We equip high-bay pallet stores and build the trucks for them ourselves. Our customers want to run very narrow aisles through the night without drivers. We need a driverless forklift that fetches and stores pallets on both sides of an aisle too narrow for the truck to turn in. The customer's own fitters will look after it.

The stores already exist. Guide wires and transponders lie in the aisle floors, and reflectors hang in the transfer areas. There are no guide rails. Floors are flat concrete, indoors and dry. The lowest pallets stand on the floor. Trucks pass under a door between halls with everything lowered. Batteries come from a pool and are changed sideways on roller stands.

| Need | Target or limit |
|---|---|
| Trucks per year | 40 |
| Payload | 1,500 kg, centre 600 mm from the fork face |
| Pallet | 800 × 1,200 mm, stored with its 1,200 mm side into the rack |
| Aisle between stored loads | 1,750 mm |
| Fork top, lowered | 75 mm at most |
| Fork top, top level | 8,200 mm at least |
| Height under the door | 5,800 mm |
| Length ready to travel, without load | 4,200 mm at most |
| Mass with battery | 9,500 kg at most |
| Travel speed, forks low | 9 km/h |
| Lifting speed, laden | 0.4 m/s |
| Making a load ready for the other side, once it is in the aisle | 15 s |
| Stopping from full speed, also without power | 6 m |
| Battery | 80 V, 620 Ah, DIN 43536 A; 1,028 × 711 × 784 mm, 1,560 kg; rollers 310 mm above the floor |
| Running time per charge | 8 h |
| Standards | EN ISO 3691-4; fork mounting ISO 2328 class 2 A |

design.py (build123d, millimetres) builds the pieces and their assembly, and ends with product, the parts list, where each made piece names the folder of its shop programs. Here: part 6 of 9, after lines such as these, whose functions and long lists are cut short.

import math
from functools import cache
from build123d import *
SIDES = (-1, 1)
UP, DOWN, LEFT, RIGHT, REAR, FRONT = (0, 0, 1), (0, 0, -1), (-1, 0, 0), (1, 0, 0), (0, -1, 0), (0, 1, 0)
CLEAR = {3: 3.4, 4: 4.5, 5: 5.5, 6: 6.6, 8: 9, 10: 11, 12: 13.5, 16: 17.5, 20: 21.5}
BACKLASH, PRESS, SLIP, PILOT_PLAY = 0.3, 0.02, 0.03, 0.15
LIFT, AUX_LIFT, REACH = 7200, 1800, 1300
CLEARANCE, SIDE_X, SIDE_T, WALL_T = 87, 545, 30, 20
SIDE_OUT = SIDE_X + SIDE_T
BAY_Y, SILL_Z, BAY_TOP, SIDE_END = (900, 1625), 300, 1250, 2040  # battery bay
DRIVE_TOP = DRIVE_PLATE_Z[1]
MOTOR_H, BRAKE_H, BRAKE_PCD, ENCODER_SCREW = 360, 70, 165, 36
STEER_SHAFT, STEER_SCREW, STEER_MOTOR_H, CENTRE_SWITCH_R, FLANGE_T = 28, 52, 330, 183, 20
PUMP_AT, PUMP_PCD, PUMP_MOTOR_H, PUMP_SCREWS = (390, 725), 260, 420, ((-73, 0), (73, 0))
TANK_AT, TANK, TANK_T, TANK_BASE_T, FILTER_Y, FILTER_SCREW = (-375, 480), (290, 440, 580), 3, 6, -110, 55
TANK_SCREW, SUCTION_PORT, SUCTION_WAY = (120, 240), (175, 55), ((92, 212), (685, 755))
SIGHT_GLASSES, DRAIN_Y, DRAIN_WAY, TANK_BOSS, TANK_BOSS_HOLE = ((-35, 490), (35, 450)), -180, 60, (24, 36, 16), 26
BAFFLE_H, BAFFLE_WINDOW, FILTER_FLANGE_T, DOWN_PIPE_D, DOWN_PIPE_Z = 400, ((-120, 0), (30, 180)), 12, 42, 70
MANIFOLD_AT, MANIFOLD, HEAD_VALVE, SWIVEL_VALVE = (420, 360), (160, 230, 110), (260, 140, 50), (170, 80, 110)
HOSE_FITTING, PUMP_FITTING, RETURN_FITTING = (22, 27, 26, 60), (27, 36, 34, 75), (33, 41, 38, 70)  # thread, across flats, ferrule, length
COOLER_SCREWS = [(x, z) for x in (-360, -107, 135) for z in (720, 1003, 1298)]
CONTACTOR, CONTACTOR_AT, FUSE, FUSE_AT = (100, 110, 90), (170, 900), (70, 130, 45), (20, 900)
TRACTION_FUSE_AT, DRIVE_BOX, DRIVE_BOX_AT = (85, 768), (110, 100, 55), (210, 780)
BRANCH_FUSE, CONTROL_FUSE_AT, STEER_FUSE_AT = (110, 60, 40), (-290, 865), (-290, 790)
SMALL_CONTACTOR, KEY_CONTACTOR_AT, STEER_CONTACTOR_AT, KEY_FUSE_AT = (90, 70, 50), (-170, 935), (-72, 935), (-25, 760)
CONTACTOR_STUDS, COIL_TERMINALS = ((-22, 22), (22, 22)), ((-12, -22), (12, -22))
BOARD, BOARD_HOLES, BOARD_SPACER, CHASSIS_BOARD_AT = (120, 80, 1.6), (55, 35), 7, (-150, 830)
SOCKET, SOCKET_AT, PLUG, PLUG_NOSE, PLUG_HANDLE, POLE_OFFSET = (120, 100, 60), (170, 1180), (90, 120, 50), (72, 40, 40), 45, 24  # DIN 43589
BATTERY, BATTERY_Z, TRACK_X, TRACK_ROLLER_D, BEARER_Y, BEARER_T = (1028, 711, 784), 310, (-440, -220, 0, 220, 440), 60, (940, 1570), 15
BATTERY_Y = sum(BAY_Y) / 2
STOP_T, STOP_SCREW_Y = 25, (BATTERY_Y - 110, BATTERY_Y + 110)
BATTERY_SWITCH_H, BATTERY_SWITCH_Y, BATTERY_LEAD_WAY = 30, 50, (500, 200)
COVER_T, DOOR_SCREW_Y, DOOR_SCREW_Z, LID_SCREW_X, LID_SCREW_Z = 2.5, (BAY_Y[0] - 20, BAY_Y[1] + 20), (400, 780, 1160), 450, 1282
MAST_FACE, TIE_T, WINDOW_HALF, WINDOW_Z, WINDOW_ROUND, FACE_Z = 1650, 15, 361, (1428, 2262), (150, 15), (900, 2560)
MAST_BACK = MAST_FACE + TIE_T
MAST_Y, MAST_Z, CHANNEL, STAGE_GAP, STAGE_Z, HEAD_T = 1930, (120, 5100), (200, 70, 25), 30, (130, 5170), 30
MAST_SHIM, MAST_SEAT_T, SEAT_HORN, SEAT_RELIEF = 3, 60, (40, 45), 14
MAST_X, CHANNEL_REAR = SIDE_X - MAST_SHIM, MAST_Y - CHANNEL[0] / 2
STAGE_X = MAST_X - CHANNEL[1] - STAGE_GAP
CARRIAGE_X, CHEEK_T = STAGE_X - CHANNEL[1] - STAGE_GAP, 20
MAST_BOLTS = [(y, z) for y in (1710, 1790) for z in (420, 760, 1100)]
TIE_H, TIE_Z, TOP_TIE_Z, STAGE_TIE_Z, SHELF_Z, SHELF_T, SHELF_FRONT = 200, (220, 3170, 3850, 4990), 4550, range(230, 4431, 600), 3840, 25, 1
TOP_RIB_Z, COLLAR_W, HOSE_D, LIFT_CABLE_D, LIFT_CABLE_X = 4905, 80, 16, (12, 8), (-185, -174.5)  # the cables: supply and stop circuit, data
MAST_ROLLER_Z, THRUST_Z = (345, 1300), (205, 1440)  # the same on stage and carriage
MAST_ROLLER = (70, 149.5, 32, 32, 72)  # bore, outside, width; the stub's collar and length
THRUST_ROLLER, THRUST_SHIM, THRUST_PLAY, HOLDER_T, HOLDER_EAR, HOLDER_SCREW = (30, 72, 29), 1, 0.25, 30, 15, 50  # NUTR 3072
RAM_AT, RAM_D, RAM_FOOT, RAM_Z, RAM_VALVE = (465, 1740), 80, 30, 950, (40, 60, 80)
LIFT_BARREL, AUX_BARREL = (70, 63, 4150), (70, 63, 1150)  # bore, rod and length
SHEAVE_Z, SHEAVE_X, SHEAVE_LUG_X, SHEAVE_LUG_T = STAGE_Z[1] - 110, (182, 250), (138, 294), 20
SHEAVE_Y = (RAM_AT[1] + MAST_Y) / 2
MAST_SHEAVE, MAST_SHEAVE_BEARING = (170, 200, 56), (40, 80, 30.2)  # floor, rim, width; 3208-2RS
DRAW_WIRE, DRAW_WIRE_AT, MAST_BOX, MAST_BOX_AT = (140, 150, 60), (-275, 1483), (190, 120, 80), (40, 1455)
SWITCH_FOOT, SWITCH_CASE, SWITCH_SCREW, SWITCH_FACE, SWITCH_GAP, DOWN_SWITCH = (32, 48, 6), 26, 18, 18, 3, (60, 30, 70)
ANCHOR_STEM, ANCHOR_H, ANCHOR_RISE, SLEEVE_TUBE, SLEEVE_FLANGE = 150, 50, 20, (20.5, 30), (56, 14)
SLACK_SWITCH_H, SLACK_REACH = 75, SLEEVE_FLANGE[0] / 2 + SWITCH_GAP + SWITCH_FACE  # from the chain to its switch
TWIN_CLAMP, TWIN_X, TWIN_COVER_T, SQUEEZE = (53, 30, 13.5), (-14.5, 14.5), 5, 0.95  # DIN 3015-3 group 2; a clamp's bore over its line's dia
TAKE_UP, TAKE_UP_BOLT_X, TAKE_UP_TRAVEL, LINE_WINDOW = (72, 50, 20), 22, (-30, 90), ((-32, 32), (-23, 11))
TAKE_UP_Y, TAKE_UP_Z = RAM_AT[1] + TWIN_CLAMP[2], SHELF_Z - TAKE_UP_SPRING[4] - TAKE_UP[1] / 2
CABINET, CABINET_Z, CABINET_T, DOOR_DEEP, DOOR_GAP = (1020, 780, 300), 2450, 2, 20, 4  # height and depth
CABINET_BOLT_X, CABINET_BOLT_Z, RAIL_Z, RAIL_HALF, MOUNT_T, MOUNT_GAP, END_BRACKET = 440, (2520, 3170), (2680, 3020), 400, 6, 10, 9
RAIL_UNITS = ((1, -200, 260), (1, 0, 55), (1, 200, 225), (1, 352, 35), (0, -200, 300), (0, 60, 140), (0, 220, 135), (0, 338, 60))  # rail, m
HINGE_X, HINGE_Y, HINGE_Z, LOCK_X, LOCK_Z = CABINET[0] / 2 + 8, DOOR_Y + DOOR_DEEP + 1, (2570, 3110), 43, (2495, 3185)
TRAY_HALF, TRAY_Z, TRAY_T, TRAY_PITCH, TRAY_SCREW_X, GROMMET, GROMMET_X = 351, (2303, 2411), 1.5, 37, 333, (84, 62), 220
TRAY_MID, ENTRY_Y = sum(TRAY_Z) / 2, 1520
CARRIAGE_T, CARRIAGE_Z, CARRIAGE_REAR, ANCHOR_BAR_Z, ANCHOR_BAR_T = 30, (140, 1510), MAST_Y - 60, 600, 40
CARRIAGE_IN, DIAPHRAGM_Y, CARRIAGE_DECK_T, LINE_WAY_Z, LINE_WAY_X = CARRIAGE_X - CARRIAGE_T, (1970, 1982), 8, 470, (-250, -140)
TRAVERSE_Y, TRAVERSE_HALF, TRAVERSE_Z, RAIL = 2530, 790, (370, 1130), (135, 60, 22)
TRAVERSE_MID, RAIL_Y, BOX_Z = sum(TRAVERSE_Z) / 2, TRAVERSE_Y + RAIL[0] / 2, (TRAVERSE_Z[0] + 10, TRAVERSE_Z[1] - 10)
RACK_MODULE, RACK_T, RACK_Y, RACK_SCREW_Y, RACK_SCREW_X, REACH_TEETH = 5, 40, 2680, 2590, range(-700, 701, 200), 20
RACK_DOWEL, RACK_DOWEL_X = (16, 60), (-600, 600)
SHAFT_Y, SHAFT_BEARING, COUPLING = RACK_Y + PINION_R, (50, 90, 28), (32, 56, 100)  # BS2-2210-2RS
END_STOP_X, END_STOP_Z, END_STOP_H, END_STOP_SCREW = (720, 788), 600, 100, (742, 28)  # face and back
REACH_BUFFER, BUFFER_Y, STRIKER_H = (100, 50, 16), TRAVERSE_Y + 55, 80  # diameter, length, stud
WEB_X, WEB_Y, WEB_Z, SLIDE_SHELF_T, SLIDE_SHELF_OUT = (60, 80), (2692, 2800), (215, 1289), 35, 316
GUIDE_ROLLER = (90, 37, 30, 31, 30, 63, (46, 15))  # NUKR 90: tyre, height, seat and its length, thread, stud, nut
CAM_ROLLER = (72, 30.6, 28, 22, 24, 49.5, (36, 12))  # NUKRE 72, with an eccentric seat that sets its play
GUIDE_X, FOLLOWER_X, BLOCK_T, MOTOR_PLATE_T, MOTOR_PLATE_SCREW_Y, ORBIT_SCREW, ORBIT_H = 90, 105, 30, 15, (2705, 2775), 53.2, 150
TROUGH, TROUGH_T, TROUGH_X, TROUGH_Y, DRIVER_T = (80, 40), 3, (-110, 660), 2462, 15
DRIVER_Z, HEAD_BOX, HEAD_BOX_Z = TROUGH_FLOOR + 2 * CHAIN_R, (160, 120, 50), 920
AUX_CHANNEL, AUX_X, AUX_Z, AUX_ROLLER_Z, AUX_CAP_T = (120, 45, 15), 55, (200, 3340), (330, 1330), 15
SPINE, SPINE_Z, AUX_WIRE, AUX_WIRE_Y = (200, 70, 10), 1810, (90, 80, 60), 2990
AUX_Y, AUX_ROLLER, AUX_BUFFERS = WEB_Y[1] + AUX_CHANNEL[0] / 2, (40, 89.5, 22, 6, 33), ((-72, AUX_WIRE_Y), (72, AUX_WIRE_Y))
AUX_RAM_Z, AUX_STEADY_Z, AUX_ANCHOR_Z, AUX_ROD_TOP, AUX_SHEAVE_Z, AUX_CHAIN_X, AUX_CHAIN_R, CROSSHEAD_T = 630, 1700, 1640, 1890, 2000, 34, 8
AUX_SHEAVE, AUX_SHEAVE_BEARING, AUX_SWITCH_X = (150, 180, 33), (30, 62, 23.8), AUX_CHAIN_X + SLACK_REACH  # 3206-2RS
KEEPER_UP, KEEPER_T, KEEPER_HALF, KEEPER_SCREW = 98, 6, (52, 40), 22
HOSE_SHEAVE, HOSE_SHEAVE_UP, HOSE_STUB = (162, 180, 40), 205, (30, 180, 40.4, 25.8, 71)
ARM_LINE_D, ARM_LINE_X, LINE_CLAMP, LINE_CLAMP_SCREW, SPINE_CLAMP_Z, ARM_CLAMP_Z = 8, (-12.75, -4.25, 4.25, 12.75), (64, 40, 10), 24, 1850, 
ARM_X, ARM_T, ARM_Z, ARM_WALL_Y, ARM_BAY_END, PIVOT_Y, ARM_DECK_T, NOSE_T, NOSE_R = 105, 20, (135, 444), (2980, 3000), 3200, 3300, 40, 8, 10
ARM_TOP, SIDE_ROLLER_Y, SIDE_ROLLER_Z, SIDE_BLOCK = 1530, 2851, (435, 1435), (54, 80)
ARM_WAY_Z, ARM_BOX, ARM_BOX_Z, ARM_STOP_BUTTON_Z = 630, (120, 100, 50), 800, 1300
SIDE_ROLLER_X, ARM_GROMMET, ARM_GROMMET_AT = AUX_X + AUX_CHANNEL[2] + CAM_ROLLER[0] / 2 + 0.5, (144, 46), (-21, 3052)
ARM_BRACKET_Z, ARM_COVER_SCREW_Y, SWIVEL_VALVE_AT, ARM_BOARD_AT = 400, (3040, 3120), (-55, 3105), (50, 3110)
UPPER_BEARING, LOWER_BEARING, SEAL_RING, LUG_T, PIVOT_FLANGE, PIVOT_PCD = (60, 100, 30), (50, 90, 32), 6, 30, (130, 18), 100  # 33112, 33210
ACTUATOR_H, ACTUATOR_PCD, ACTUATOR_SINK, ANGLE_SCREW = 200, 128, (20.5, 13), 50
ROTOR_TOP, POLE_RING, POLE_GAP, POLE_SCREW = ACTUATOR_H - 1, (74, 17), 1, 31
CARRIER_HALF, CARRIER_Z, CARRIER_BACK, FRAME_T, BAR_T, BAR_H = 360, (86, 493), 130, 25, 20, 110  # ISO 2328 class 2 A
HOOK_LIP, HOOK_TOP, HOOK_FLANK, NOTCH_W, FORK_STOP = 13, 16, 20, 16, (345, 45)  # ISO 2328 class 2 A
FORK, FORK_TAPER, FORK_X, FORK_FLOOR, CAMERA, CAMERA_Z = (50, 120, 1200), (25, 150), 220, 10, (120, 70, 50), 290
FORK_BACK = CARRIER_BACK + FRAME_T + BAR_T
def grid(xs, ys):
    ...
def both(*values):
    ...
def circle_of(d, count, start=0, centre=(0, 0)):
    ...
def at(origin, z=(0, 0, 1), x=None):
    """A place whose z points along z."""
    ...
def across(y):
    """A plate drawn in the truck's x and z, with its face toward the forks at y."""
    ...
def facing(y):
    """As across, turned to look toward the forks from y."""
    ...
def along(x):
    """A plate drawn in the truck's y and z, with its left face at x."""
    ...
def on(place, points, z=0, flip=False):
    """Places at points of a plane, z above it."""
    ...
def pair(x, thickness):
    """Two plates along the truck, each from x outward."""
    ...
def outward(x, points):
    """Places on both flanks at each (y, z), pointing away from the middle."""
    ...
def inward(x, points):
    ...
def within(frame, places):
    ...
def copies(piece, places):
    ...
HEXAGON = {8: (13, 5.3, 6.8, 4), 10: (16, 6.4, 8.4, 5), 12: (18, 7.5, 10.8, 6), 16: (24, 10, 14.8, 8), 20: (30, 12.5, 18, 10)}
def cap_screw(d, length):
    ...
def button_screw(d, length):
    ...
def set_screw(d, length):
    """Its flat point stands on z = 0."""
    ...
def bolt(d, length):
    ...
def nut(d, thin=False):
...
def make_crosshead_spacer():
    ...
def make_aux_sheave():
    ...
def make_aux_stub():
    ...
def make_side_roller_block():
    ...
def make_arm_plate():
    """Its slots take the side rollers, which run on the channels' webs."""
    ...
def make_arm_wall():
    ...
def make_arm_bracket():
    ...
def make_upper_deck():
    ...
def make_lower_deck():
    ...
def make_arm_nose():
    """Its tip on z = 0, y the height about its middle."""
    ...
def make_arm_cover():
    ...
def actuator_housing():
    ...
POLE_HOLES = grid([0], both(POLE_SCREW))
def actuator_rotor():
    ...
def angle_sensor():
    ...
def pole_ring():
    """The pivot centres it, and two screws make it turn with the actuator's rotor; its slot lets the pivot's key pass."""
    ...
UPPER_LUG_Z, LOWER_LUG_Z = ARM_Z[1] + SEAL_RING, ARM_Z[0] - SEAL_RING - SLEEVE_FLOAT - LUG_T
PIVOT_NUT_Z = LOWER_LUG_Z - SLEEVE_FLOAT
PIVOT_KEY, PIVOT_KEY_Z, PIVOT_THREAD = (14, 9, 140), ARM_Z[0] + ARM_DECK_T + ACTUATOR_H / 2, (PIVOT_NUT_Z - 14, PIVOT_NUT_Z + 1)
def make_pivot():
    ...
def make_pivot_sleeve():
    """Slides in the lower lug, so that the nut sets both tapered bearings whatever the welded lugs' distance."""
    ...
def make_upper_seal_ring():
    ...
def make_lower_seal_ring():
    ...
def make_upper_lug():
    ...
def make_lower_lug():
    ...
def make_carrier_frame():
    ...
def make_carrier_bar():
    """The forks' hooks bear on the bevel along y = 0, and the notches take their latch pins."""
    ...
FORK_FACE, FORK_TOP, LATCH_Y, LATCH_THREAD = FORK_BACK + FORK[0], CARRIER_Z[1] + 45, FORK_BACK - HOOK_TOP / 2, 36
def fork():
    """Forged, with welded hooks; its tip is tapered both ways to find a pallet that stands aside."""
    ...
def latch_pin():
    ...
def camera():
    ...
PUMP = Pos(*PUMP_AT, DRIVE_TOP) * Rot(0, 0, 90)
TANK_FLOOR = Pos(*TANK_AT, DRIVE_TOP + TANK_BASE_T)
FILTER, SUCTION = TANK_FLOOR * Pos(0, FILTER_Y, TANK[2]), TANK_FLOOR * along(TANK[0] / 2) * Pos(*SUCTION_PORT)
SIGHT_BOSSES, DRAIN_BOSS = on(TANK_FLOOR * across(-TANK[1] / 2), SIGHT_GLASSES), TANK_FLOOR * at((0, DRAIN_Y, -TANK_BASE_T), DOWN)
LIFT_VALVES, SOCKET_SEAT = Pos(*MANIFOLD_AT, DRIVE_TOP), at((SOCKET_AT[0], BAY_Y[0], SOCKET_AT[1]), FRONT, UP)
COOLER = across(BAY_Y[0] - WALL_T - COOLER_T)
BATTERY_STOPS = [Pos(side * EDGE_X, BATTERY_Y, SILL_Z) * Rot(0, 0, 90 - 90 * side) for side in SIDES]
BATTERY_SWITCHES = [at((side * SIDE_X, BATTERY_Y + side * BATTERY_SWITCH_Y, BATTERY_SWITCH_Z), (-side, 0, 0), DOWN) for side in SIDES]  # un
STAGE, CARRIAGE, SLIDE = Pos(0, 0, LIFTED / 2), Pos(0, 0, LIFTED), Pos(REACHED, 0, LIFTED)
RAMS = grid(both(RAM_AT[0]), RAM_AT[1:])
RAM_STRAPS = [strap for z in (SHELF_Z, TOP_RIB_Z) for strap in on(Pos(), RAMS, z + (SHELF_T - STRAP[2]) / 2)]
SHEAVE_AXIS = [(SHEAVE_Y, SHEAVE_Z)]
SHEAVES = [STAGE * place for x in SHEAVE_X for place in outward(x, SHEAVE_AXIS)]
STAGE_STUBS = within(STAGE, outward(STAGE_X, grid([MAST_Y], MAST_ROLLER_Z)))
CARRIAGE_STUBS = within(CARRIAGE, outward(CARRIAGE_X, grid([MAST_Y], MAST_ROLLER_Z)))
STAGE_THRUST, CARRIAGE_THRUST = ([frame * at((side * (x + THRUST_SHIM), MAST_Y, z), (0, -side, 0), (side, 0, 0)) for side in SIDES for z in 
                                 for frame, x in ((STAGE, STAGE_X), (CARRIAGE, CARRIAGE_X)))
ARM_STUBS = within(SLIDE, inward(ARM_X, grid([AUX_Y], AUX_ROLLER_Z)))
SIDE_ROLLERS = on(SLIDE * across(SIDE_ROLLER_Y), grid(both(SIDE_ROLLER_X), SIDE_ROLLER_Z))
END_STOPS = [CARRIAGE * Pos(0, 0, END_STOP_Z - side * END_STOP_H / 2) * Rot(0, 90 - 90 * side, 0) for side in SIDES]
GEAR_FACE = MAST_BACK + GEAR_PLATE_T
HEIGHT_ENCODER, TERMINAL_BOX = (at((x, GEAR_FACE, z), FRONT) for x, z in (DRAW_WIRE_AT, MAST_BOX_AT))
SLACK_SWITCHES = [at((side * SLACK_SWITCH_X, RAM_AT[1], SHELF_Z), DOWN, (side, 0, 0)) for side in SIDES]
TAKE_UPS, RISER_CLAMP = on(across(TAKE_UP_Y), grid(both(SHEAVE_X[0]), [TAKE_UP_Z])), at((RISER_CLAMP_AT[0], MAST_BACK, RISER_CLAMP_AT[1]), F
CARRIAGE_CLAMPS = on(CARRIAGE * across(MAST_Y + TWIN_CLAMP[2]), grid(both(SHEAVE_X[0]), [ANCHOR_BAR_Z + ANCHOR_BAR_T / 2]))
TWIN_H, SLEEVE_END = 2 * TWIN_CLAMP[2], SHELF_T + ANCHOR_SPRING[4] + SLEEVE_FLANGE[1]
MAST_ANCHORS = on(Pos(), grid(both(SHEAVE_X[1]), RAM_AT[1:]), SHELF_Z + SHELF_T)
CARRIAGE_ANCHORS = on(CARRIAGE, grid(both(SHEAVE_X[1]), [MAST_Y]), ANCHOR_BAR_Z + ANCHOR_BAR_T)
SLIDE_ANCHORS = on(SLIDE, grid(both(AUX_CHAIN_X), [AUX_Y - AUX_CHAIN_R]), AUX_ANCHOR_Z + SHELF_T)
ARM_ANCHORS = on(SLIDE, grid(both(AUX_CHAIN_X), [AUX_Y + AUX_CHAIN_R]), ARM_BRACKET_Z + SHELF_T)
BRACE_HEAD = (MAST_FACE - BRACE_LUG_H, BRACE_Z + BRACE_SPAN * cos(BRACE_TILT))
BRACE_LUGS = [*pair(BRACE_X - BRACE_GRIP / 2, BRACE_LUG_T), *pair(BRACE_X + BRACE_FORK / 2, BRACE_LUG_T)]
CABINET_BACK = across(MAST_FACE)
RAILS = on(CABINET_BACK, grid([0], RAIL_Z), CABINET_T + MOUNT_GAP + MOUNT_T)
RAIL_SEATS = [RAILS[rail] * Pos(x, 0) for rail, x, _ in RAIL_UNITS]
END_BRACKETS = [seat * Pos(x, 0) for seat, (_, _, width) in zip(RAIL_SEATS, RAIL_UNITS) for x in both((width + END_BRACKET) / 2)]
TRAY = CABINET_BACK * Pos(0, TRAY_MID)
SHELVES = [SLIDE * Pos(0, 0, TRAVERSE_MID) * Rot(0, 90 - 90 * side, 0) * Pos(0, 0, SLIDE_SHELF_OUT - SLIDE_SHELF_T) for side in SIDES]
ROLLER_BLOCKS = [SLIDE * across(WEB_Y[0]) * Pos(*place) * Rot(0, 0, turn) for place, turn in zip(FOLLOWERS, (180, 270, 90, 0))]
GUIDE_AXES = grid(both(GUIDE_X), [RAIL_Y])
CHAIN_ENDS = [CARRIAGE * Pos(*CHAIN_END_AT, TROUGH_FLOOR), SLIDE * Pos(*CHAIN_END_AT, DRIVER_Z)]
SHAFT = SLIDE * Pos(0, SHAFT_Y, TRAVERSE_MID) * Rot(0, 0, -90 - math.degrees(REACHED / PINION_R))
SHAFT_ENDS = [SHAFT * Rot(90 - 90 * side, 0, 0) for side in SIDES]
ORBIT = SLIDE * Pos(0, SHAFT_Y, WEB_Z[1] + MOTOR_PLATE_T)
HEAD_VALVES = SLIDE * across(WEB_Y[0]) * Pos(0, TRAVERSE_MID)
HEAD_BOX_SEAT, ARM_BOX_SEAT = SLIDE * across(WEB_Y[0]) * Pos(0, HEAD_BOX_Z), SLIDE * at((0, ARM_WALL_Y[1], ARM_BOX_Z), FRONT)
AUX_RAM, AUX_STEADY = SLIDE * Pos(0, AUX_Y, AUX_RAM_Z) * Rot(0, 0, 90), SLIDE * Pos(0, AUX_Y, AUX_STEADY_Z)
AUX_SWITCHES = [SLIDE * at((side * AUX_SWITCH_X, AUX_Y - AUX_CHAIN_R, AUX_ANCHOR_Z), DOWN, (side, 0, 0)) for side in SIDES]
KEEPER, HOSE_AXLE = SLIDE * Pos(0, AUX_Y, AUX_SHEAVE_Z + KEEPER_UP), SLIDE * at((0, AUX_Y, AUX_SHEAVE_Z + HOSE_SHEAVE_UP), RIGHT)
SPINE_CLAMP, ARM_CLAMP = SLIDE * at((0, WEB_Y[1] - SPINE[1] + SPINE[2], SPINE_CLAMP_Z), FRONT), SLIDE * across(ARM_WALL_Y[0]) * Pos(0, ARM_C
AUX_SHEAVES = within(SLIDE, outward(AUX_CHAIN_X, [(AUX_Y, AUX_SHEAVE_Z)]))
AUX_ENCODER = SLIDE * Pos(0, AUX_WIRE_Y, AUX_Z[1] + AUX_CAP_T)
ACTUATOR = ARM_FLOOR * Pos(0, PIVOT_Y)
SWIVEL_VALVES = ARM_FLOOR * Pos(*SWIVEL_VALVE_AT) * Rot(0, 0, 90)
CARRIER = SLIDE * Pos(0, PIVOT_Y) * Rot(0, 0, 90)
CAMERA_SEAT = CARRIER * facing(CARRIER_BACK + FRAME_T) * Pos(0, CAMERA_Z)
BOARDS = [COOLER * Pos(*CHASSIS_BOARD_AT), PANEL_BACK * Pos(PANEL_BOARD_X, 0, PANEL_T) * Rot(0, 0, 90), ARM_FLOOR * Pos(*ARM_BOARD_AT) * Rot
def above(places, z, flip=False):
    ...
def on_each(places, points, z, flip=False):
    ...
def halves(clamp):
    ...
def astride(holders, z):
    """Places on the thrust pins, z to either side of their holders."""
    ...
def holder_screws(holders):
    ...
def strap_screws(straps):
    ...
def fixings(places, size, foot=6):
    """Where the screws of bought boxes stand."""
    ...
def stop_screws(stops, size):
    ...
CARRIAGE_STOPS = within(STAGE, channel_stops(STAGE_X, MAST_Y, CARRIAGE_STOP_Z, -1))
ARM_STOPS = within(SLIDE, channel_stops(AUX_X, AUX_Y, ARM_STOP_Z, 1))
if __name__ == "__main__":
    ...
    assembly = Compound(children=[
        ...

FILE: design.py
        COOLER * Pos(*FUSE_AT) * box_unit(FUSE, 6, grid([0], both(40))),  # Main fuse-1
        *copies(cap_screw(6, 16), fixings([COOLER * Pos(*FUSE_AT)], FUSE)),  # Cap screw M6x16
        COOLER * Pos(*TRACTION_FUSE_AT) * box_unit(FUSE, 6, grid([0], both(40))),  # Traction fuse-1
        *copies(cap_screw(6, 16), fixings([COOLER * Pos(*TRACTION_FUSE_AT)], FUSE)),  # Cap screw M6x16
        COOLER * Pos(*DRIVE_BOX_AT) * box_unit(DRIVE_BOX, 6),  # Drive junction box-1
        *copies(cap_screw(6, 16), fixings([COOLER * Pos(*DRIVE_BOX_AT)], DRIVE_BOX)),  # Cap screw M6x16
        COOLER * Pos(*CONTROL_FUSE_AT) * box_unit(BRANCH_FUSE, 6, grid(both(25), [0])),  # Control fuse-1
        *copies(cap_screw(6, 16), fixings([COOLER * Pos(*CONTROL_FUSE_AT)], BRANCH_FUSE)),  # Cap screw M6x16
        COOLER * Pos(*STEER_FUSE_AT) * box_unit(BRANCH_FUSE, 6, grid(both(25), [0])),  # Steering fuse-1
        *copies(cap_screw(6, 16), fixings([COOLER * Pos(*STEER_FUSE_AT)], BRANCH_FUSE)),  # Cap screw M6x16
        COOLER * Pos(*KEY_FUSE_AT) * box_unit(BRANCH_FUSE, 6, grid(both(25), [0])),  # Key fuse-1
        *copies(cap_screw(6, 16), fixings([COOLER * Pos(*KEY_FUSE_AT)], BRANCH_FUSE)),  # Cap screw M6x16
        COOLER * Pos(*KEY_CONTACTOR_AT) * box_unit(SMALL_CONTACTOR, 6, CONTACTOR_STUDS),  # Key contactor-1
        COOLER * Pos(*STEER_CONTACTOR_AT) * box_unit(SMALL_CONTACTOR, 6, CONTACTOR_STUDS),  # Steering contactor-1
        *copies(cap_screw(6, 16), fixings(on(COOLER, [KEY_CONTACTOR_AT, STEER_CONTACTOR_AT]), SMALL_CONTACTOR)),  # Cap screw M6x16
        *copies(ring(3.2, 6, BOARD_SPACER), on(BOARDS[0], board_holes())),  # Board spacer
        BOARDS[0] * Pos(0, 0, BOARD_SPACER) * make_io_board(),  # Chassis board-1
        *copies(cap_screw(3, 16), on(BOARDS[0], board_holes(), BOARD_SPACER + BOARD[2])),  # Board screw
        *copies(cap_screw(10, 30), on(COOLER, COOLER_SCREWS)),  # Cap screw M10x30
        PUMP * pump_motor(),  # Pump motor-1
        PUMP * pump_rotor(),  # Pump rotor-1
        PUMP * gear_pump(),  # Gear pump-1
        *copies(cap_screw(12, 40), on(PUMP, PUMP_SCREWS, -30, True)),  # Cap screw M12x40
        *copies(cap_screw(10, 40), on(PUMP, circle_of(PUMP_PCD, 4, 45), FLANGE_T)),  # Motor screw
        Pos(*TANK_AT, DRIVE_TOP) * make_tank_base(),  # Tank base-1
        TANK_FLOOR * across(TANK_T / 2) * make_tank_baffle(),  # Tank baffle-1
        TANK_FLOOR * Pos(0, 0, TANK[2]) * Rot(0, 180, 0) * make_tank_shell(),  # Tank shell-1
        TANK_FLOOR * across(TANK_T - TANK[1] / 2) * make_tank_end(),  # Tank end-1
        TANK_FLOOR * along(-TANK[0] / 2) * make_tank_side(),  # Tank side-1
        TANK_FLOOR * along(TANK[0] / 2 - TANK_T) * make_tank_port_side(),  # Tank port side-1
        FILTER * make_filter_flange(),  # Filter flange-1
        SUCTION * make_suction_port(),  # Suction port-1
        *copies(ring(*TANK_BOSS), [*SIGHT_BOSSES, DRAIN_BOSS]),  # Tank boss
        *copies(sight_glass(), above(SIGHT_BOSSES, TANK_BOSS[2])),  # Sight glass
        DRAIN_BOSS * Pos(0, 0, TANK_BOSS[2]) * drain_plug(),  # Drain plug-1
        FILTER * Pos(0, 0, FILTER_FLANGE_T) * return_filter(),  # Return filter-1
        *copies(cap_screw(8, 20), on(FILTER, grid(both(FILTER_SCREW), [0]), FILTER_FLANGE_T + 10)),  # Cap screw M8x20
        *copies(cap_screw(8, 25), on(TANK_FLOOR, grid(both(TANK_SCREW[0]), both(TANK_SCREW[1])))),  # Tank screw
        LIFT_VALVES * lift_manifold(),  # Lift manifold-1
        *copies(cap_screw(8, 130), fixings([LIFT_VALVES], MANIFOLD, MANIFOLD[2])),  # Manifold screw
        *copies(hose_fitting(HOSE_FITTING), within(LIFT_VALVES, HOSE_PORTS)),  # Hose fitting
        LIFT_VALVES * RETURN_OUTLET * hose_fitting(RETURN_FITTING),  # Return fitting-1
        LIFT_VALVES * PRESSURE_INLET * pump_elbow(),  # Pressure elbow-1
        PUMP * PUMP_OUTLET * hose_fitting(PUMP_FITTING),  # Pressure fitting-1
        SOCKET_SEAT * battery_socket(),  # Battery socket-1
        SOCKET_SEAT * PLUG_FACE * battery_plug(),  # Battery plug-1
        *copies(cap_screw(6, 16), fixings([SOCKET_SEAT], SOCKET)),  # Cap screw M6x16

        # Fixed mast
        across(MAST_BACK) * make_window_plate(),  # Window plate-1
        *copies(make_cheek(), [Pos(x, 0) * Rot(0, 0, 90) for x in both(MAST_X - CHEEK_T / 2)]),  # Cheek
        *copies(make_tie(), on(across(MAST_BACK), grid([0], TIE_Z))),  # Tie
        across(MAST_BACK) * Pos(0, TOP_TIE_Z) * make_top_tie(),  # Top tie-1
        *copies(make_ram_foot(), [Pos(x, y, RAM_Z - RAM_FOOT * (x > 0)) * Rot(0, 180 * (x < 0), 0) for x, y in RAMS]),  # Ram foot
        Pos(0, 0, SHELF_Z) * make_anchor_shelf(),  # Anchor shelf-1
        Pos(0, 0, TOP_RIB_Z) * make_top_rib(),  # Top rib-1
        across(GEAR_FACE) * make_gear_plate(),  # Gear plate-1
        *copies(make_mast_channel(), [Pos(side * MAST_X, MAST_Y, MAST_Z[0]) * Rot(0, 0, 90 * side) for side in SIDES]),  # Mast channel
        *copies(make_mast_collar(), [Pos(0, 0, z) for z in (SHELF_Z, TOP_RIB_Z)]),  # Mast collar
        *copies(make_brace_lug(), [lug * Pos(*BRACE_HEAD) * Rot(0, 0, 90) for lug in BRACE_LUGS]),  # Brace lug
        *copies(ram_barrel(LIFT_BARREL, LIFT / 2), [Pos(x, y, RAM_Z) * Rot(0, 0, 180 * (x < 0)) for x, y in RAMS]),  # Lift barrel
        *copies(ram_rod(LIFT_BARREL, STAGE_Z[1] - RAM_Z, False), on(STAGE, RAMS, RAM_Z)),  # Lift rod
        *copies(bolt(16, 55), on(Pos(), RAMS, RAM_Z - RAM_FOOT, True)),  # Ram bolt
        *copies(make_ram_strap(), RAM_STRAPS),  # Ram strap
        *copies(cap_screw(6, 65), strap_screws(RAM_STRAPS)),  # Ram strap screw
        *copies(chain_anchor(), above(MAST_ANCHORS, ANCHOR_RISE)),  # Chain anchor
        *copies(make_anchor_spring(), above(MAST_ANCHORS, -SHELF_T, True)),  # Anchor spring
        *copies(make_anchor_sleeve(), above(MAST_ANCHORS, -SHELF_T, True)),  # Anchor sleeve
        *copies(nut(20), above(MAST_ANCHORS, -SLEEVE_END, True)),  # Anchor nut
        *copies(nut(20, thin=True), above(MAST_ANCHORS, -SLEEVE_END - HEXAGON[20][2], True)),  # Anchor lock nut
        *copies(inductive_switch(SLACK_SWITCH_H), SLACK_SWITCHES),  # Slack chain switch
        *copies(cap_screw(4, 12), on_each(SLACK_SWITCHES, SWITCH_HOLES, SWITCH_FOOT[2])),  # Cap screw M4x12
        *copies(make_take_up(), above(TAKE_UPS, -TAKE_UP[2])),  # Takeup
        *copies(make_take_up_spring(), on(Pos(), TAKE_UP_BOLTS, SHELF_Z, True)),  # Takeup spring
        *copies(bolt(12, 300), on(Pos(), TAKE_UP_BOLTS, TAKE_UP_Z - TAKE_UP[1] / 2 + TAKE_UP_TRAVEL[0], True)),  # Takeup bolt
        *copies(nut(12), on(Pos(), TAKE_UP_BOLTS, SHELF_Z + SHELF_T)),  # Takeup nut
        *copies(twin_clamp(*LIFT_CABLE_D), halves(TAKE_UPS[0])),  # Cable clamp
        *copies(twin_clamp(HOSE_D, HOSE_D), halves(TAKE_UPS[1]) + halves(RISER_CLAMP)),  # Hose clamp
        *copies(twin_cover(), above([*TAKE_UPS, RISER_CLAMP], TWIN_H)),  # Clamp cover
        *copies(bolt(8, 55), above(TAKE_UPS, TWIN_H + TWIN_COVER_T) + above([RISER_CLAMP], -TIE_T, True)),  # Clamp bolt
        RISER_CLAMP * Pos(0, 0, TWIN_H + TWIN_COVER_T) * nut(8),  # Clamp nut-1
        HEIGHT_ENCODER * draw_wire_encoder(),  # Height encoder-1
        *copies(cap_screw(5, 12), fixings([HEIGHT_ENCODER], DRAW_WIRE)),  # Cap screw M5x12
        TERMINAL_BOX * box_unit(MAST_BOX, 5),  # Terminal box-1
        *copies(cap_screw(5, 12), fixings([TERMINAL_BOX], MAST_BOX)),  # Cap screw M5x12

        # Moving stage
        STAGE * Pos(0, 0, STAGE_Z[1]) * make_head_plate(),  # Head plate-1
        *copies(make_stage_channel(), [STAGE * Pos(side * STAGE_X, MAST_Y, STAGE_Z[0]) * Rot(0, 0, 90 * side) for side in SIDES]),  # Stage channel
        *copies(make_stage_tie(), on(STAGE * across(CHANNEL_REAR), grid([0], STAGE_TIE_Z))),  # Stage tie
        *copies(make_sheave_lug(), [STAGE * lug * Pos(SHEAVE_Y, SHEAVE_Z) for x in SHEAVE_LUG_X for lug in pair(x - SHEAVE_LUG_T / 2, SHEAVE_LUG_T)]),  # Sheave lug
        *copies(make_mast_stub(), STAGE_STUBS),  # Mast stub
        *copies(ring(*MAST_ROLLER[:3], 2), above(STAGE_STUBS, MAST_ROLLER[3])),  # Mast roller
        *copies(circlip(MAST_ROLLER[0]), above(STAGE_STUBS, MAST_ROLLER[2] + MAST_ROLLER[3])),  # Mast roller clip
        *copies(make_thrust_shim(), within(STAGE, outward(STAGE_X, grid([MAST_Y], THRUST_Z)))),  # Thrust shim
        *copies(make_thrust_holder(), above(STAGE_THRUST, -HOLDER_T / 2)),  # Thrust holder
        *copies(cap_screw(10, 35), holder_screws(STAGE_THRUST)),  # Thrust screw
        *copies(make_thrust_pin(), on_each(STAGE_THRUST, [(THRUST_OUT, 0)], 0)),  # Thrust pin
        *copies(thrust_roller(), astride(STAGE_THRUST, HOLDER_T / 2)),  # Thrust roller
        *copies(circlip(THRUST_ROLLER[0]), astride(STAGE_THRUST, THRUST_GRIP)),  # Thrust clip
        *copies(make_line_sheave(), SHEAVES[:2]),  # Line sheave
        *copies(make_mast_sheave(), SHEAVES[2:]),  # Mast sheave
        *copies(bearing_ring(MAST_SHEAVE_BEARING, False), above(SHEAVES, -MAST_SHEAVE_BEARING[2] / 2)),  # Sheave bearing inner ring
        *copies(bearing_ring(MAST_SHEAVE_BEARING, True), above(SHEAVES, -MAST_SHEAVE_BEARING[2] / 2)),  # Sheave bearing outer ring
        *copies(make_sheave_spacer(), [*above(SHEAVES, MAST_SHEAVE_BEARING[2] / 2), *above(SHEAVES, -MAST_SHEAVE_BEARING[2] / 2, True)]),  # Sheave spacer
        *copies(make_sheave_pin(), within(STAGE, outward(SHEAVE_LUG_X[0] - SHEAVE_LUG_T / 2, SHEAVE_AXIS))),  # Sheave pin
        *copies(set_screw(8, 30), on(STAGE, grid(both(*SHEAVE_LUG_X), [SHEAVE_Y]), SHEAVE_Z - (MAST_SHEAVE_BEARING[0] - SLIP) / 2, True)),  # Sheave pin set screw
        *copies(circlip(MAST_SHEAVE_BEARING[0]), within(STAGE, outward(SHEAVE_LUG_X[1] + SHEAVE_LUG_T / 2, SHEAVE_AXIS))),  # Shaft circlip
        *copies(rubber_buffer(40, STAGE_Z[1] - CARRIAGE_Z[1] - LIFT / 2), on(STAGE, grid(both(CARRIAGE_X - CARRIAGE_T / 2 - 5), [MAST_Y]), STAGE_Z[1], True)),  # Head buffer

        # Carriage and traverse
        CARRIAGE * across(TRAVERSE_Y) * make_traverse_plate(),  # Traverse plate-1
        *copies(make_carriage_plate(), within(CARRIAGE, pair(CARRIAGE_X - CARRIAGE_T, CARRIAGE_T))),  # Carriage plate
        CARRIAGE * Pos(0, MAST_Y, ANCHOR_BAR_Z) * make_anchor_bar(),  # Anchor bar-1
        CARRIAGE * across(DIAPHRAGM_Y[1]) * make_diaphragm(),  # Diaphragm-1
        *copies(make_carriage_deck(), [CARRIAGE * Pos(0, 0, z) for z in (BOX_Z[0], BOX_Z[1] - CARRIAGE_DECK_T)]),  # Carriage deck
        CARRIAGE * Pos(0, 0, BOX_Z[1]) * make_chain_trough(),  # Chain trough-1
        *copies(chain_end(), CHAIN_ENDS),  # Chain end
        *copies(cap_screw(6, 20), on_each(CHAIN_ENDS, CHAIN_END_HOLES, 10)),  # Strain relief screw
        *copies(make_reach_rail(), [CARRIAGE * at((side * TRAVERSE_HALF, RAIL_Y, z), (-side, 0, 0)) for side, z in zip(SIDES, TRAVERSE_Z)]),  # Reach rail
        *copies(make_mast_stub(), CARRIAGE_STUBS),  # Mast stub
        *copies(ring(*MAST_ROLLER[:3], 2), above(CARRIAGE_STUBS, MAST_ROLLER[3])),  # Mast roller
        *copies(circlip(MAST_ROLLER[0]), above(CARRIAGE_STUBS, MAST_ROLLER[2] + MAST_ROLLER[3])),  # Mast roller clip
        *copies(make_thrust_shim(), within(CARRIAGE, outward(CARRIAGE_X, grid([MAST_Y], THRUST_Z)))),  # Thrust shim
        *copies(make_thrust_holder(), above(CARRIAGE_THRUST, -HOLDER_T / 2)),  # Thrust holder
        *copies(cap_screw(10, 35), holder_screws(CARRIAGE_THRUST)),  # Thrust screw
        *copies(make_thrust_pin(), on_each(CARRIAGE_THRUST, [(THRUST_OUT, 0)], 0)),  # Thrust pin
        *copies(thrust_roller(), astride(CARRIAGE_THRUST, HOLDER_T / 2)),  # Thrust roller
        *copies(circlip(THRUST_ROLLER[0]), astride(CARRIAGE_THRUST, THRUST_GRIP)),  # Thrust clip
        *copies(nut(20, thin=True), CARRIAGE_ANCHORS),  # Anchor lock nut
        *copies(chain_anchor(), above(CARRIAGE_ANCHORS, ANCHOR_RISE)),  # Chain anchor
        *copies(nut(20), above(CARRIAGE_ANCHORS, -ANCHOR_BAR_T, True)),  # Anchor nut
        *copies(twin_clamp(*LIFT_CABLE_D), halves(CARRIAGE_CLAMPS[0])),  # Cable clamp
        *copies(twin_clamp(HOSE_D, HOSE_D), halves(CARRIAGE_CLAMPS[1])),  # Hose clamp
        *copies(twin_cover(), above(CARRIAGE_CLAMPS, TWIN_H)),  # Clamp cover
        *copies(bolt(8, 55), above(CARRIAGE_CLAMPS, TWIN_H + TWIN_COVER_T)),  # Clamp bolt
        *copies(make_carriage_stop(), CARRIAGE_STOPS),  # Carriage stop
        *copies(cap_screw(12, 45), stop_screws(CARRIAGE_STOPS, CHANNEL)),  # Cap screw M12x45
        *copies(bolt(16, 55), on(STAGE, RAMS, STAGE_Z[1] + HEAD_T)),  # Ram bolt
        *copies(make_mast_shim(), pair(MAST_X, MAST_SHIM)),  # Mast shim
        *copies(bolt(20, 55), outward(SIDE_OUT, MAST_BOLTS)),  # Mast bolt

        # Slide and auxiliary mast
        *copies(make_slide_web(), within(SLIDE, pair(WEB_X[0], WEB_T))),  # Slide web
        *copies(make_slide_shelf(), SHELVES),  # Slide shelf
        *copies(make_roller_block(), ROLLER_BLOCKS),  # Roller block
        SLIDE * Pos(0, 0, END_STOP_Z - STRIKER_H / 2) * make_striker(),  # Striker-1
        SLIDE * Pos(0, 0, DRIVER_Z - DRIVER_T) * make_chain_driver(),  # Chain driver-1
        *copies(make_aux_channel(), [SLIDE * Pos(side * AUX_X, AUX_Y, AUX_Z[0]) * Rot(0, 0, -90 * side) for side in SIDES]),  # Aux channel
        SLIDE * Pos(0, AUX_Y, AUX_RAM_Z - RAM_FOOT) * make_aux_foot(),  # Aux foot-1
        AUX_STEADY * make_aux_steady(),  # Aux steady-1
        SLIDE * Pos(0, 0, AUX_ANCHOR_Z) * make_aux_anchor_plate(),  # Aux anchor plate-1
        SLIDE * Pos(0, WEB_Y[1] - SPINE[1], SPINE_Z) * make_aux_spine(),  # Aux spine-1
        SLIDE * Pos(0, 0, AUX_Z[1]) * make_aux_cap(),  # Aux cap-1
        *copies(chain_anchor(), above(SLIDE_ANCHORS, ANCHOR_RISE)),  # Chain anchor
        *copies(make_anchor_spring(), above(SLIDE_ANCHORS, -SHELF_T, True)),  # Anchor spring
        *copies(make_anchor_sleeve(), above(SLIDE_ANCHORS, -SHELF_T, True)),  # Anchor sleeve
        *copies(nut(20), above(SLIDE_ANCHORS, -SLEEVE_END, True)),  # Anchor nut
        *copies(nut(20, thin=True), above(SLIDE_ANCHORS, -SLEEVE_END - HEXAGON[20][2], True)),  # Anchor lock nut
        *copies(inductive_switch(SLACK_SWITCH_H), AUX_SWITCHES),  # Slack chain switch
        *copies(cap_screw(4, 12), on_each(AUX_SWITCHES, SWITCH_HOLES, SWITCH_FOOT[2])),  # Cap screw M4x12
        SPINE_CLAMP * line_clamp(CLEAR[6]),  # Line clamp-1
        *copies(line_clamp(6), above([SPINE_CLAMP], 2 * LINE_CLAMP[2], True)),  # Line clamp cap
        *copies(cap_screw(6, 30), on(SPINE_CLAMP, LINE_CLAMP_HOLES, -SPINE[2], True)),  # Spine clamp screw
        AUX_RAM * ram_barrel(AUX_BARREL, AUX_LIFT / 2),  # Aux barrel-1
        AUX_RAM * ram_rod(AUX_BARREL, AUX_ROD_TOP - AUX_RAM_Z, True),  # Aux rod-1
        AUX_RAM * at((0, 0, -RAM_FOOT), DOWN) * bolt(16, 55),  # Ram bolt-5
        AUX_STEADY * make_ram_strap(),  # Ram strap-5
        *copies(cap_screw(6, 65), strap_screws([AUX_STEADY])),  # Ram strap screw
        SLIDE * along(-CROSSHEAD_T / 2) * Pos(AUX_Y, AUX_SHEAVE_Z) * make_crosshead(),  # Crosshead-1

        SLIDE * at((0, AUX_Y, AUX_SHEAVE_Z), RIGHT) * make_crosshead_pin(),  # Crosshead pin-1
        *copies(make_crosshead_spacer(), within(SLIDE, outward(CROSSHEAD_T / 2, [(AUX_Y, AUX_SHEAVE_Z)]))),  # Crosshead spacer
        *copies(make_aux_sheave(), AUX_SHEAVES),  # Aux sheave
        *copies(bearing_ring(AUX_SHEAVE_BEARING, False), above(AUX_SHEAVES, -AUX_SHEAVE_BEARING[2] / 2)),  # Aux bearing inner ring
        *copies(bearing_ring(AUX_SHEAVE_BEARING, True), above(AUX_SHEAVES, -AUX_SHEAVE_BEARING[2] / 2)),  # Aux bearing outer ring
        *copies(circlip(AUX_SHEAVE_BEARING[0]), above(AUX_SHEAVES, AUX_SHEAVE_BEARING[2] / 2)),  # Crosshead clip
        KEEPER * make_chain_keeper(),  # Chain keeper-1
        *copies(cap_screw(8, 20), on(KEEPER, grid([0], both(KEEPER_SCREW)), KEEPER_T)),  # Cap screw M8x20
        HOSE_AXLE * Pos(0, 0, KEEPER_T - KEEPER_HALF[0]) * make_hose_stub(),  # Hose stub-1
        HOSE_AXLE * make_hose_sheave(),  # Hose sheave-1
        HOSE_AXLE * Pos(0, 0, HOSE_STUB[2] / 2) * circlip(HOSE_STUB[0]),  # Crosshead clip-3
        *copies(rubber_buffer(40, AUX_Z[1] - ARM_TOP - AUX_LIFT), on(SLIDE, AUX_BUFFERS, AUX_Z[1], True)),  # Aux buffer
        AUX_ENCODER * box_unit(AUX_WIRE, 5),  # Aux encoder-1
        *copies(cap_screw(5, 16), fixings([AUX_ENCODER], AUX_WIRE)),  # Cap screw M5x16
        *copies(cam_follower(GUIDE_ROLLER), on_each(SHELVES, GUIDE_AXES, SLIDE_SHELF_T)),  # Guide roller
        *copies(follower_nut(GUIDE_ROLLER), on_each(SHELVES, GUIDE_AXES, 0, True)),  # Guide roller nut
        *copies(cam_follower(CAM_ROLLER), above(ROLLER_BLOCKS, BLOCK_T)),  # Cam roller
        *copies(follower_nut(CAM_ROLLER), above(ROLLER_BLOCKS, 0, True)),  # Cam roller nut
        SHAFT * make_pinion_shaft(),  # Pinion shaft-1
        *copies(bearing_ring(SHAFT_BEARING, False), above(SHAFT_ENDS, SLIDE_SHELF_OUT - SHAFT_BEARING[2])),  # Shaft bearing inner ring
        *copies(bearing_ring(SHAFT_BEARING, True), above(SHAFT_ENDS, SLIDE_SHELF_OUT - SHAFT_BEARING[2])),  # Shaft bearing outer ring
        *copies(key(*PINION_KEY), [SHAFT * at((side * (SHAFT_BEARING[0] / 2 - 5.5), 0, z), (side, 0, 0)) for side in SIDES for z in both(PINION_KEY_Z)]),  # Pinion key
        *copies(make_reach_pinion(), above(SHAFT_ENDS, PINION_SEAT[1], True)),  # Reach pinion
        *copies(lock_nut(), above(SHAFT_ENDS, PINION_SEAT[1])),  # Shaft nut
        SHAFT * at((COUPLING[0] / 2 - 5, 0, COUPLING_KEY_Z), RIGHT) * key(*COUPLING_KEY),  # Coupling key-1
        SHAFT * Pos(0, 0, SHAFT_THREAD[0]) * coupling(),  # Coupling-1
        SHAFT * at((COUPLING[0] / 2 - 5 + COUPLING_KEY[1], 0, COUPLING_KEY_Z), RIGHT) * set_screw(8, 8),  # Coupling screw-1
        SLIDE * Pos(0, 0, WEB_Z[1]) * make_motor_plate(),  # Motor plate-1
        *copies(cap_screw(10, 35), on(SLIDE, grid(both(WEB_MID), MOTOR_PLATE_SCREW_Y), WEB_Z[1] + MOTOR_PLATE_T)),  # Motor plate screw
        ORBIT * orbit_motor(),  # Reach motor-1
        SHAFT * Pos(0, 0, WEB_Z[1] + MOTOR_PLATE_T - TRAVERSE_MID) * orbit_shaft(),  # Reach motor shaft-1
        *copies(cap_screw(12, 35), on(ORBIT, grid(both(ORBIT_SCREW), [0]), FLANGE_T)),  # Cap screw M12x35
        ORBIT * Pos(0, 0, ORBIT_H) * encoder(),  # Reach encoder-1
        *copies(cap_screw(4, 12), on(ORBIT * Pos(0, 0, ORBIT_H), grid(both(ENCODER_SCREW), [0]), 3)),  # Cap screw M4x12
        HEAD_VALVES * valve_block(HEAD_VALVE, grid(both(45), both(28)), HEAD_VALVE_HOLES),  # Head valves-1
        *copies(cap_screw(8, 65), on(HEAD_VALVES, HEAD_VALVE_HOLES, HEAD_VALVE[2])),  # Head valve screw
        HEAD_BOX_SEAT * box_unit(HEAD_BOX, 5),  # Head junction box-1
        *copies(cap_screw(5, 16), fixings([HEAD_BOX_SEAT], HEAD_BOX)),  # Cap screw M5x16

        # Arm and swivel
        *copies(make_arm_plate(), within(SLIDE, pair(ARM_X, ARM_T))),  # Arm plate
        SLIDE * across(ARM_WALL_Y[1]) * make_arm_wall(),  # Arm wall-1
        SLIDE * Pos(0, 0, ARM_BRACKET_Z) * make_arm_bracket(),  # Arm bracket-1
        SLIDE * Pos(0, 0, ARM_Z[0]) * make_lower_deck(),  # Lower deck-1
        SLIDE * Pos(0, 0, ARM_Z[1] - ARM_DECK_T) * make_upper_deck(),  # Upper deck-1
        SLIDE * across(PIVOT_Y + ARM_X + NOSE_T) * Pos(0, sum(ARM_Z) / 2) * make_arm_nose(),  # Arm nose-1
        *copies(make_aux_stub(), ARM_STUBS),  # Arm stub
        *copies(make_side_roller_block(), above(SIDE_ROLLERS, -BLOCK_T)),  # Side roller block
        *copies(cam_follower(CAM_ROLLER), SIDE_ROLLERS),  # Cam roller
        *copies(follower_nut(CAM_ROLLER), above(SIDE_ROLLERS, -BLOCK_T, True)),  # Cam roller nut
        *copies(ring(*AUX_ROLLER[:3], 1), above(ARM_STUBS, AUX_ROLLER[3])),  # Arm roller
        *copies(circlip(AUX_ROLLER[0]), above(ARM_STUBS, AUX_ROLLER[2] + AUX_ROLLER[3])),  # Shaft circlip
        *copies(nut(20, thin=True), ARM_ANCHORS),  # Anchor lock nut
        *copies(chain_anchor(), above(ARM_ANCHORS, ANCHOR_RISE)),  # Chain anchor
        *copies(nut(20), above(ARM_ANCHORS, -SHELF_T, True)),  # Anchor nut
        ARM_CLAMP * line_clamp(CLEAR[6]),  # Line clamp-2
        *copies(line_clamp(6), above([ARM_CLAMP], 2 * LINE_CLAMP[2], True)),  # Line clamp cap
        *copies(cap_screw(6, 40), on(ARM_CLAMP, LINE_CLAMP_HOLES, ARM_WALL_Y[0] - ARM_WALL_Y[1], True)),  # Cap screw M6x40
        ARM_BOX_SEAT * box_unit(ARM_BOX, 5),  # Arm junction box-1
        *copies(cap_screw(5, 16), fixings([ARM_BOX_SEAT], ARM_BOX)),  # Cap screw M5x16
        ACTUATOR * actuator_housing(),  # Actuator housing-1
        CARRIER * Pos(0, 0, ARM_Z[0] + ARM_DECK_T) * actuator_rotor(),  # Actuator rotor-1
        ACTUATOR * Pos(0, 0, ACTUATOR_H) * angle_sensor(),  # Angle sensor-1
        *copies(cap_screw(4, 25), on(ACTUATOR, grid(both(ANGLE_SCREW), [0]), ACTUATOR_H + 18)),  # Angle sensor screw
        CARRIER * Pos(0, 0, ARM_Z[0] + ARM_DECK_T + ROTOR_TOP) * pole_ring(),  # Pole ring-1
        *copies(cap_screw(4, 25), on(CARRIER, POLE_HOLES, ARM_Z[0] + ARM_DECK_T + ROTOR_TOP + POLE_RING[1])),  # Angle sensor screw
        *copies(cap_screw(12, 50), on(ACTUATOR, circle_of(ACTUATOR_PCD, 4, 45), ACTUATOR_SINK[1] - ARM_DECK_T, True)),  # Actuator screw
        *copies(ring(3.2, 6, BOARD_SPACER), on(BOARDS[2], board_holes())),  # Board spacer
        BOARDS[2] * Pos(0, 0, BOARD_SPACER) * make_io_board(),  # Arm board-1
        *copies(cap_screw(3, 16), on(BOARDS[2], board_holes(), BOARD_SPACER + BOARD[2])),  # Board screw
        SWIVEL_VALVES * valve_block(SWIVEL_VALVE, grid(both(30), [0])),  # Swivel valves-1
        *copies(cap_screw(8, 130), fixings([SWIVEL_VALVES], SWIVEL_VALVE, SWIVEL_VALVE[2])),  # Manifold screw
        SLIDE * Pos(0, 0, ARM_Z[1]) * make_arm_cover(),  # Arm cover-1
        *copies(button_screw(6, 12), on(SLIDE, grid(both(ARM_X + ARM_T / 2), ARM_COVER_SCREW_Y), ARM_Z[1] + COVER_T)),  # Button screw M6x12
        SLIDE * Pos(*ARM_GROMMET_AT, ARM_Z[1] + COVER_T) * grommet(ARM_GROMMET),  # Arm grommet-1
        CARRIER * at((0, 0, ARM_Z[1]), DOWN) * bearing_ring(UPPER_BEARING, False, 4),  # Upper pivot bearing inner ring-1
        CARRIER * at((0, 0, ARM_Z[1]), DOWN) * bearing_ring(UPPER_BEARING, True, 4),  # Upper pivot bearing outer ring-1
        CARRIER * Pos(0, 0, ARM_Z[0]) * bearing_ring(LOWER_BEARING, False, 4),  # Lower pivot bearing inner ring-1
        CARRIER * Pos(0, 0, ARM_Z[0]) * bearing_ring(LOWER_BEARING, True, 4),  # Lower pivot bearing outer ring-1

        # Fork carrier
        CARRIER * Pos(0, 0, ARM_Z[1]) * make_upper_seal_ring(),  # Upper seal ring-1
        CARRIER * at((0, 0, ARM_Z[0]), DOWN) * make_lower_seal_ring(),  # Lower seal ring-1
        CARRIER * across(CARRIER_BACK + FRAME_T) * make_carrier_frame(),  # Carrier frame-1
        *copies(make_carrier_bar(), [CARRIER * across(FORK_BACK) * Pos(0, z) * Rot(0, 0, 90 - 90 * side) for side, z in zip(SIDES, CARRIER_Z)]),  # Carrier bar
        CARRIER * Pos(0, 0, UPPER_LUG_Z) * make_upper_lug(),  # Upper lug-1
        CARRIER * Pos(0, 0, LOWER_LUG_Z) * make_lower_lug(),  # Lower lug-1
        CAMERA_SEAT * camera(),  # Pallet camera-1
        *copies(cap_screw(5, 16), fixings([CAMERA_SEAT], CAMERA)),  # Pallet camera screw
        CARRIER * make_pivot(),  # Pivot-1
        CARRIER * at((LOWER_BEARING[0] / 2 - 5.5, 0, PIVOT_KEY_Z), RIGHT) * key(*PIVOT_KEY),  # Pivot key-1
        *copies(cap_screw(12, 45), on(CARRIER, circle_of(PIVOT_PCD, 6, 30), UPPER_LUG_Z + LUG_T + PIVOT_FLANGE[1])),  # Cap screw M12x45
        CARRIER * Pos(0, 0, PIVOT_NUT_Z) * make_pivot_sleeve(),  # Pivot sleeve-1
        CARRIER * at((0, 0, PIVOT_NUT_Z), DOWN) * lock_nut(),  # Shaft nut-3
        *copies(make_arm_stop(), ARM_STOPS),  # Arm stop
        *copies(cap_screw(12, 40), stop_screws(ARM_STOPS, AUX_CHANNEL)),  # Cap screw M12x40

        # Racks, end stops and forks
        *copies(make_rack(), on(CARRIAGE, [(0, RACK_Y)], TRAVERSE_Z[0] - RACK_T) + on(CARRIAGE, [(0, RACK_Y)], TRAVERSE_Z[1])),  # Rack
        *copies(cap_screw(12, 60), on(CARRIAGE, grid(RACK_SCREW_X, [RACK_SCREW_Y]), TRAVERSE_Z[0] - RACK_T, True) + on(CARRIAGE, grid(RACK_SCREW_X, [RACK_SCREW_Y]), TRAVERSE_Z[1] + RACK_T)),  # Rack screw
        *copies(dowel(*RACK_DOWEL), [place for z in (TRAVERSE_Z[0] - RACK_T, TRAVERSE_Z[1] + RACK_T - RACK_DOWEL[1]) for place in on(CARRIAGE, grid(RACK_DOWEL_X, [RACK_SCREW_Y]), z)]),  # Rack dowel
        *copies(make_end_stop(), END_STOPS),  # End stop
        *copies(cap_screw(16, 45), on(CARRIAGE * across(TRAVERSE_Y), END_STOP_HOLES, WALL_T)),  # End stop screw
        *copies(rubber_buffer(*REACH_BUFFER), within(CARRIAGE, inward(END_STOP_X[0], [(BUFFER_Y, END_STOP_Z)]))),  # Reach buffer
        *copies(fork(), [CARRIER * along(x - FORK[1] / 2) for x in both(FORK_X)]),  # Fork
        *copies(latch_pin(), on(CARRIER, grid(both(FORK_X), [LATCH_Y]), FORK_TOP)),  # Fork latch
        *copies(cap_screw(12, 16), on(CARRIER * facing(FORK_BACK), grid(both(FORK_STOP[0]), [CARRIER_Z[1] - FORK_STOP[1]]))),  # Fork stop screw

        # Battery
        *copies(track_roller(), [at((x, BEARER_Y[0], BATTERY_Z - TRACK_ROLLER_D / 2), FRONT) for x in TRACK_X]),  # Track roller
        Pos(0, BATTERY_Y, BATTERY_Z) * battery_tray(),  # Battery tray-1
        Pos(0, BATTERY_Y, BATTERY_Z) * battery_cells(),  # Battery cells-1
        *copies(make_battery_stop(), BATTERY_STOPS),  # Battery stop
        *copies(cap_screw(12, 45), on_each(BATTERY_STOPS, [(0, y - BATTERY_Y) for y in STOP_SCREW_Y], STOP_T)),  # Cap screw M12x45
        *copies(inductive_switch(BATTERY_SWITCH_H), BATTERY_SWITCHES),  # Battery switch
        *copies(cap_screw(4, 16), on_each(BATTERY_SWITCHES, SWITCH_HOLES, SWITCH_FOOT[2])),  # Switch screw
        *copies(make_battery_door(), pair(SIDE_OUT, COVER_T)),  # Battery door
        *copies(button_screw(8, 16), outward(SIDE_OUT + COVER_T, grid(DOOR_SCREW_Y, DOOR_SCREW_Z))),  # Button screw M8x16
        Pos(0, 0, BAY_TOP) * make_battery_lid(),  # Battery lid-1
        *copies(button_screw(8, 16), on(Pos(), grid(both(LID_SCREW_X + 30), [BAY_Y[1] + WALL_T / 2]), BAY_TOP + COVER_T) + on(facing(BAY_Y[0]), grid(both(LID_SCREW_X), [LID_SCREW_Z]), COVER_T)),  # Button screw M8x16

        # Control cabinet
        TRAY * make_cable_tray(),  # Cable tray-1
        *copies(button_screw(6, 12), on(TRAY, grid(both(TRAY_SCREW_X), [0]), TRAY_T)),  # Button screw M6x12
        *copies(grommet(GROMMET), on(TRAY, grid(both(GROMMET_X), [0]), TRAY_T)),  # Cable grommet
        CABINET_BACK * make_cabinet_shell(),  # Cabinet shell-1
        Pos(0, MAST_FACE - CABINET_SIDE, CABINET_Z) * make_cabinet_floor(),  # Cabinet floor-1
        Pos(0, MAST_FACE - CABINET_SIDE, CABINET_Z + CABINET[1]) * Rot(0, 180, 0) * make_cabinet_roof(),  # Cabinet roof-1
        *copies(hinge_half(-1, False), [Pos(-HINGE_X, HINGE_Y, z) for z in HINGE_Z]),  # Left hinge eye
        *copies(hinge_half(1, False), [Pos(HINGE_X, HINGE_Y, z) for z in HINGE_Z]),  # Right hinge eye
        *copies(grommet(GROMMET), on(Pos(), grid(both(GROMMET_X), [ENTRY_Y]), CABINET_Z, True)),  # Cable grommet
        *copies(make_mounting_spacer(), on(CABINET_BACK, grid(both(CABINET_BOLT_X), CABINET_BOLT_Z), CABINET_T)),  # Mounting spacer
        CABINET_BACK * Pos(0, 0, CABINET_T + MOUNT_GAP) * make_mounting_plate(),  # Mounting plate-1
        *copies(din_rail(), RAILS),  # Mounting rail
        *copies(button_screw(5, 8), on_each(RAILS, grid(both(RAIL_HALF - 15), [0]), 1)),  # Rail screw
        RAIL_SEATS[0] * rail_unit(RAIL_UNITS[0][2], 170, 110),  # Vehicle computer-1
        RAIL_SEATS[1] * rail_unit(RAIL_UNITS[1][2], 130, 100),  # Network switch-1
        RAIL_SEATS[2] * rail_unit(RAIL_UNITS[2][2], 110, 120, 10),  # Safety controller-1
        RAIL_SEATS[3] * rail_unit(RAIL_UNITS[3][2], 110, 100),  # WLAN client-1
        RAIL_SEATS[4] * rail_unit(RAIL_UNITS[4][2], 60, 50, 25),  # Terminal strip-1
        RAIL_SEATS[5] * rail_unit(RAIL_UNITS[5][2], 85, 75, 8),  # Breakers-1
        RAIL_SEATS[6] * rail_unit(RAIL_UNITS[6][2], 100, 115, 3),  # Stop relays-1
        RAIL_SEATS[7] * rail_unit(RAIL_UNITS[7][2], 125, 125),  # Brake module-1
        *copies(end_bracket(), END_BRACKETS),  # End bracket
        *copies(set_screw(4, 30), above(END_BRACKETS, 1)),  # End bracket screw
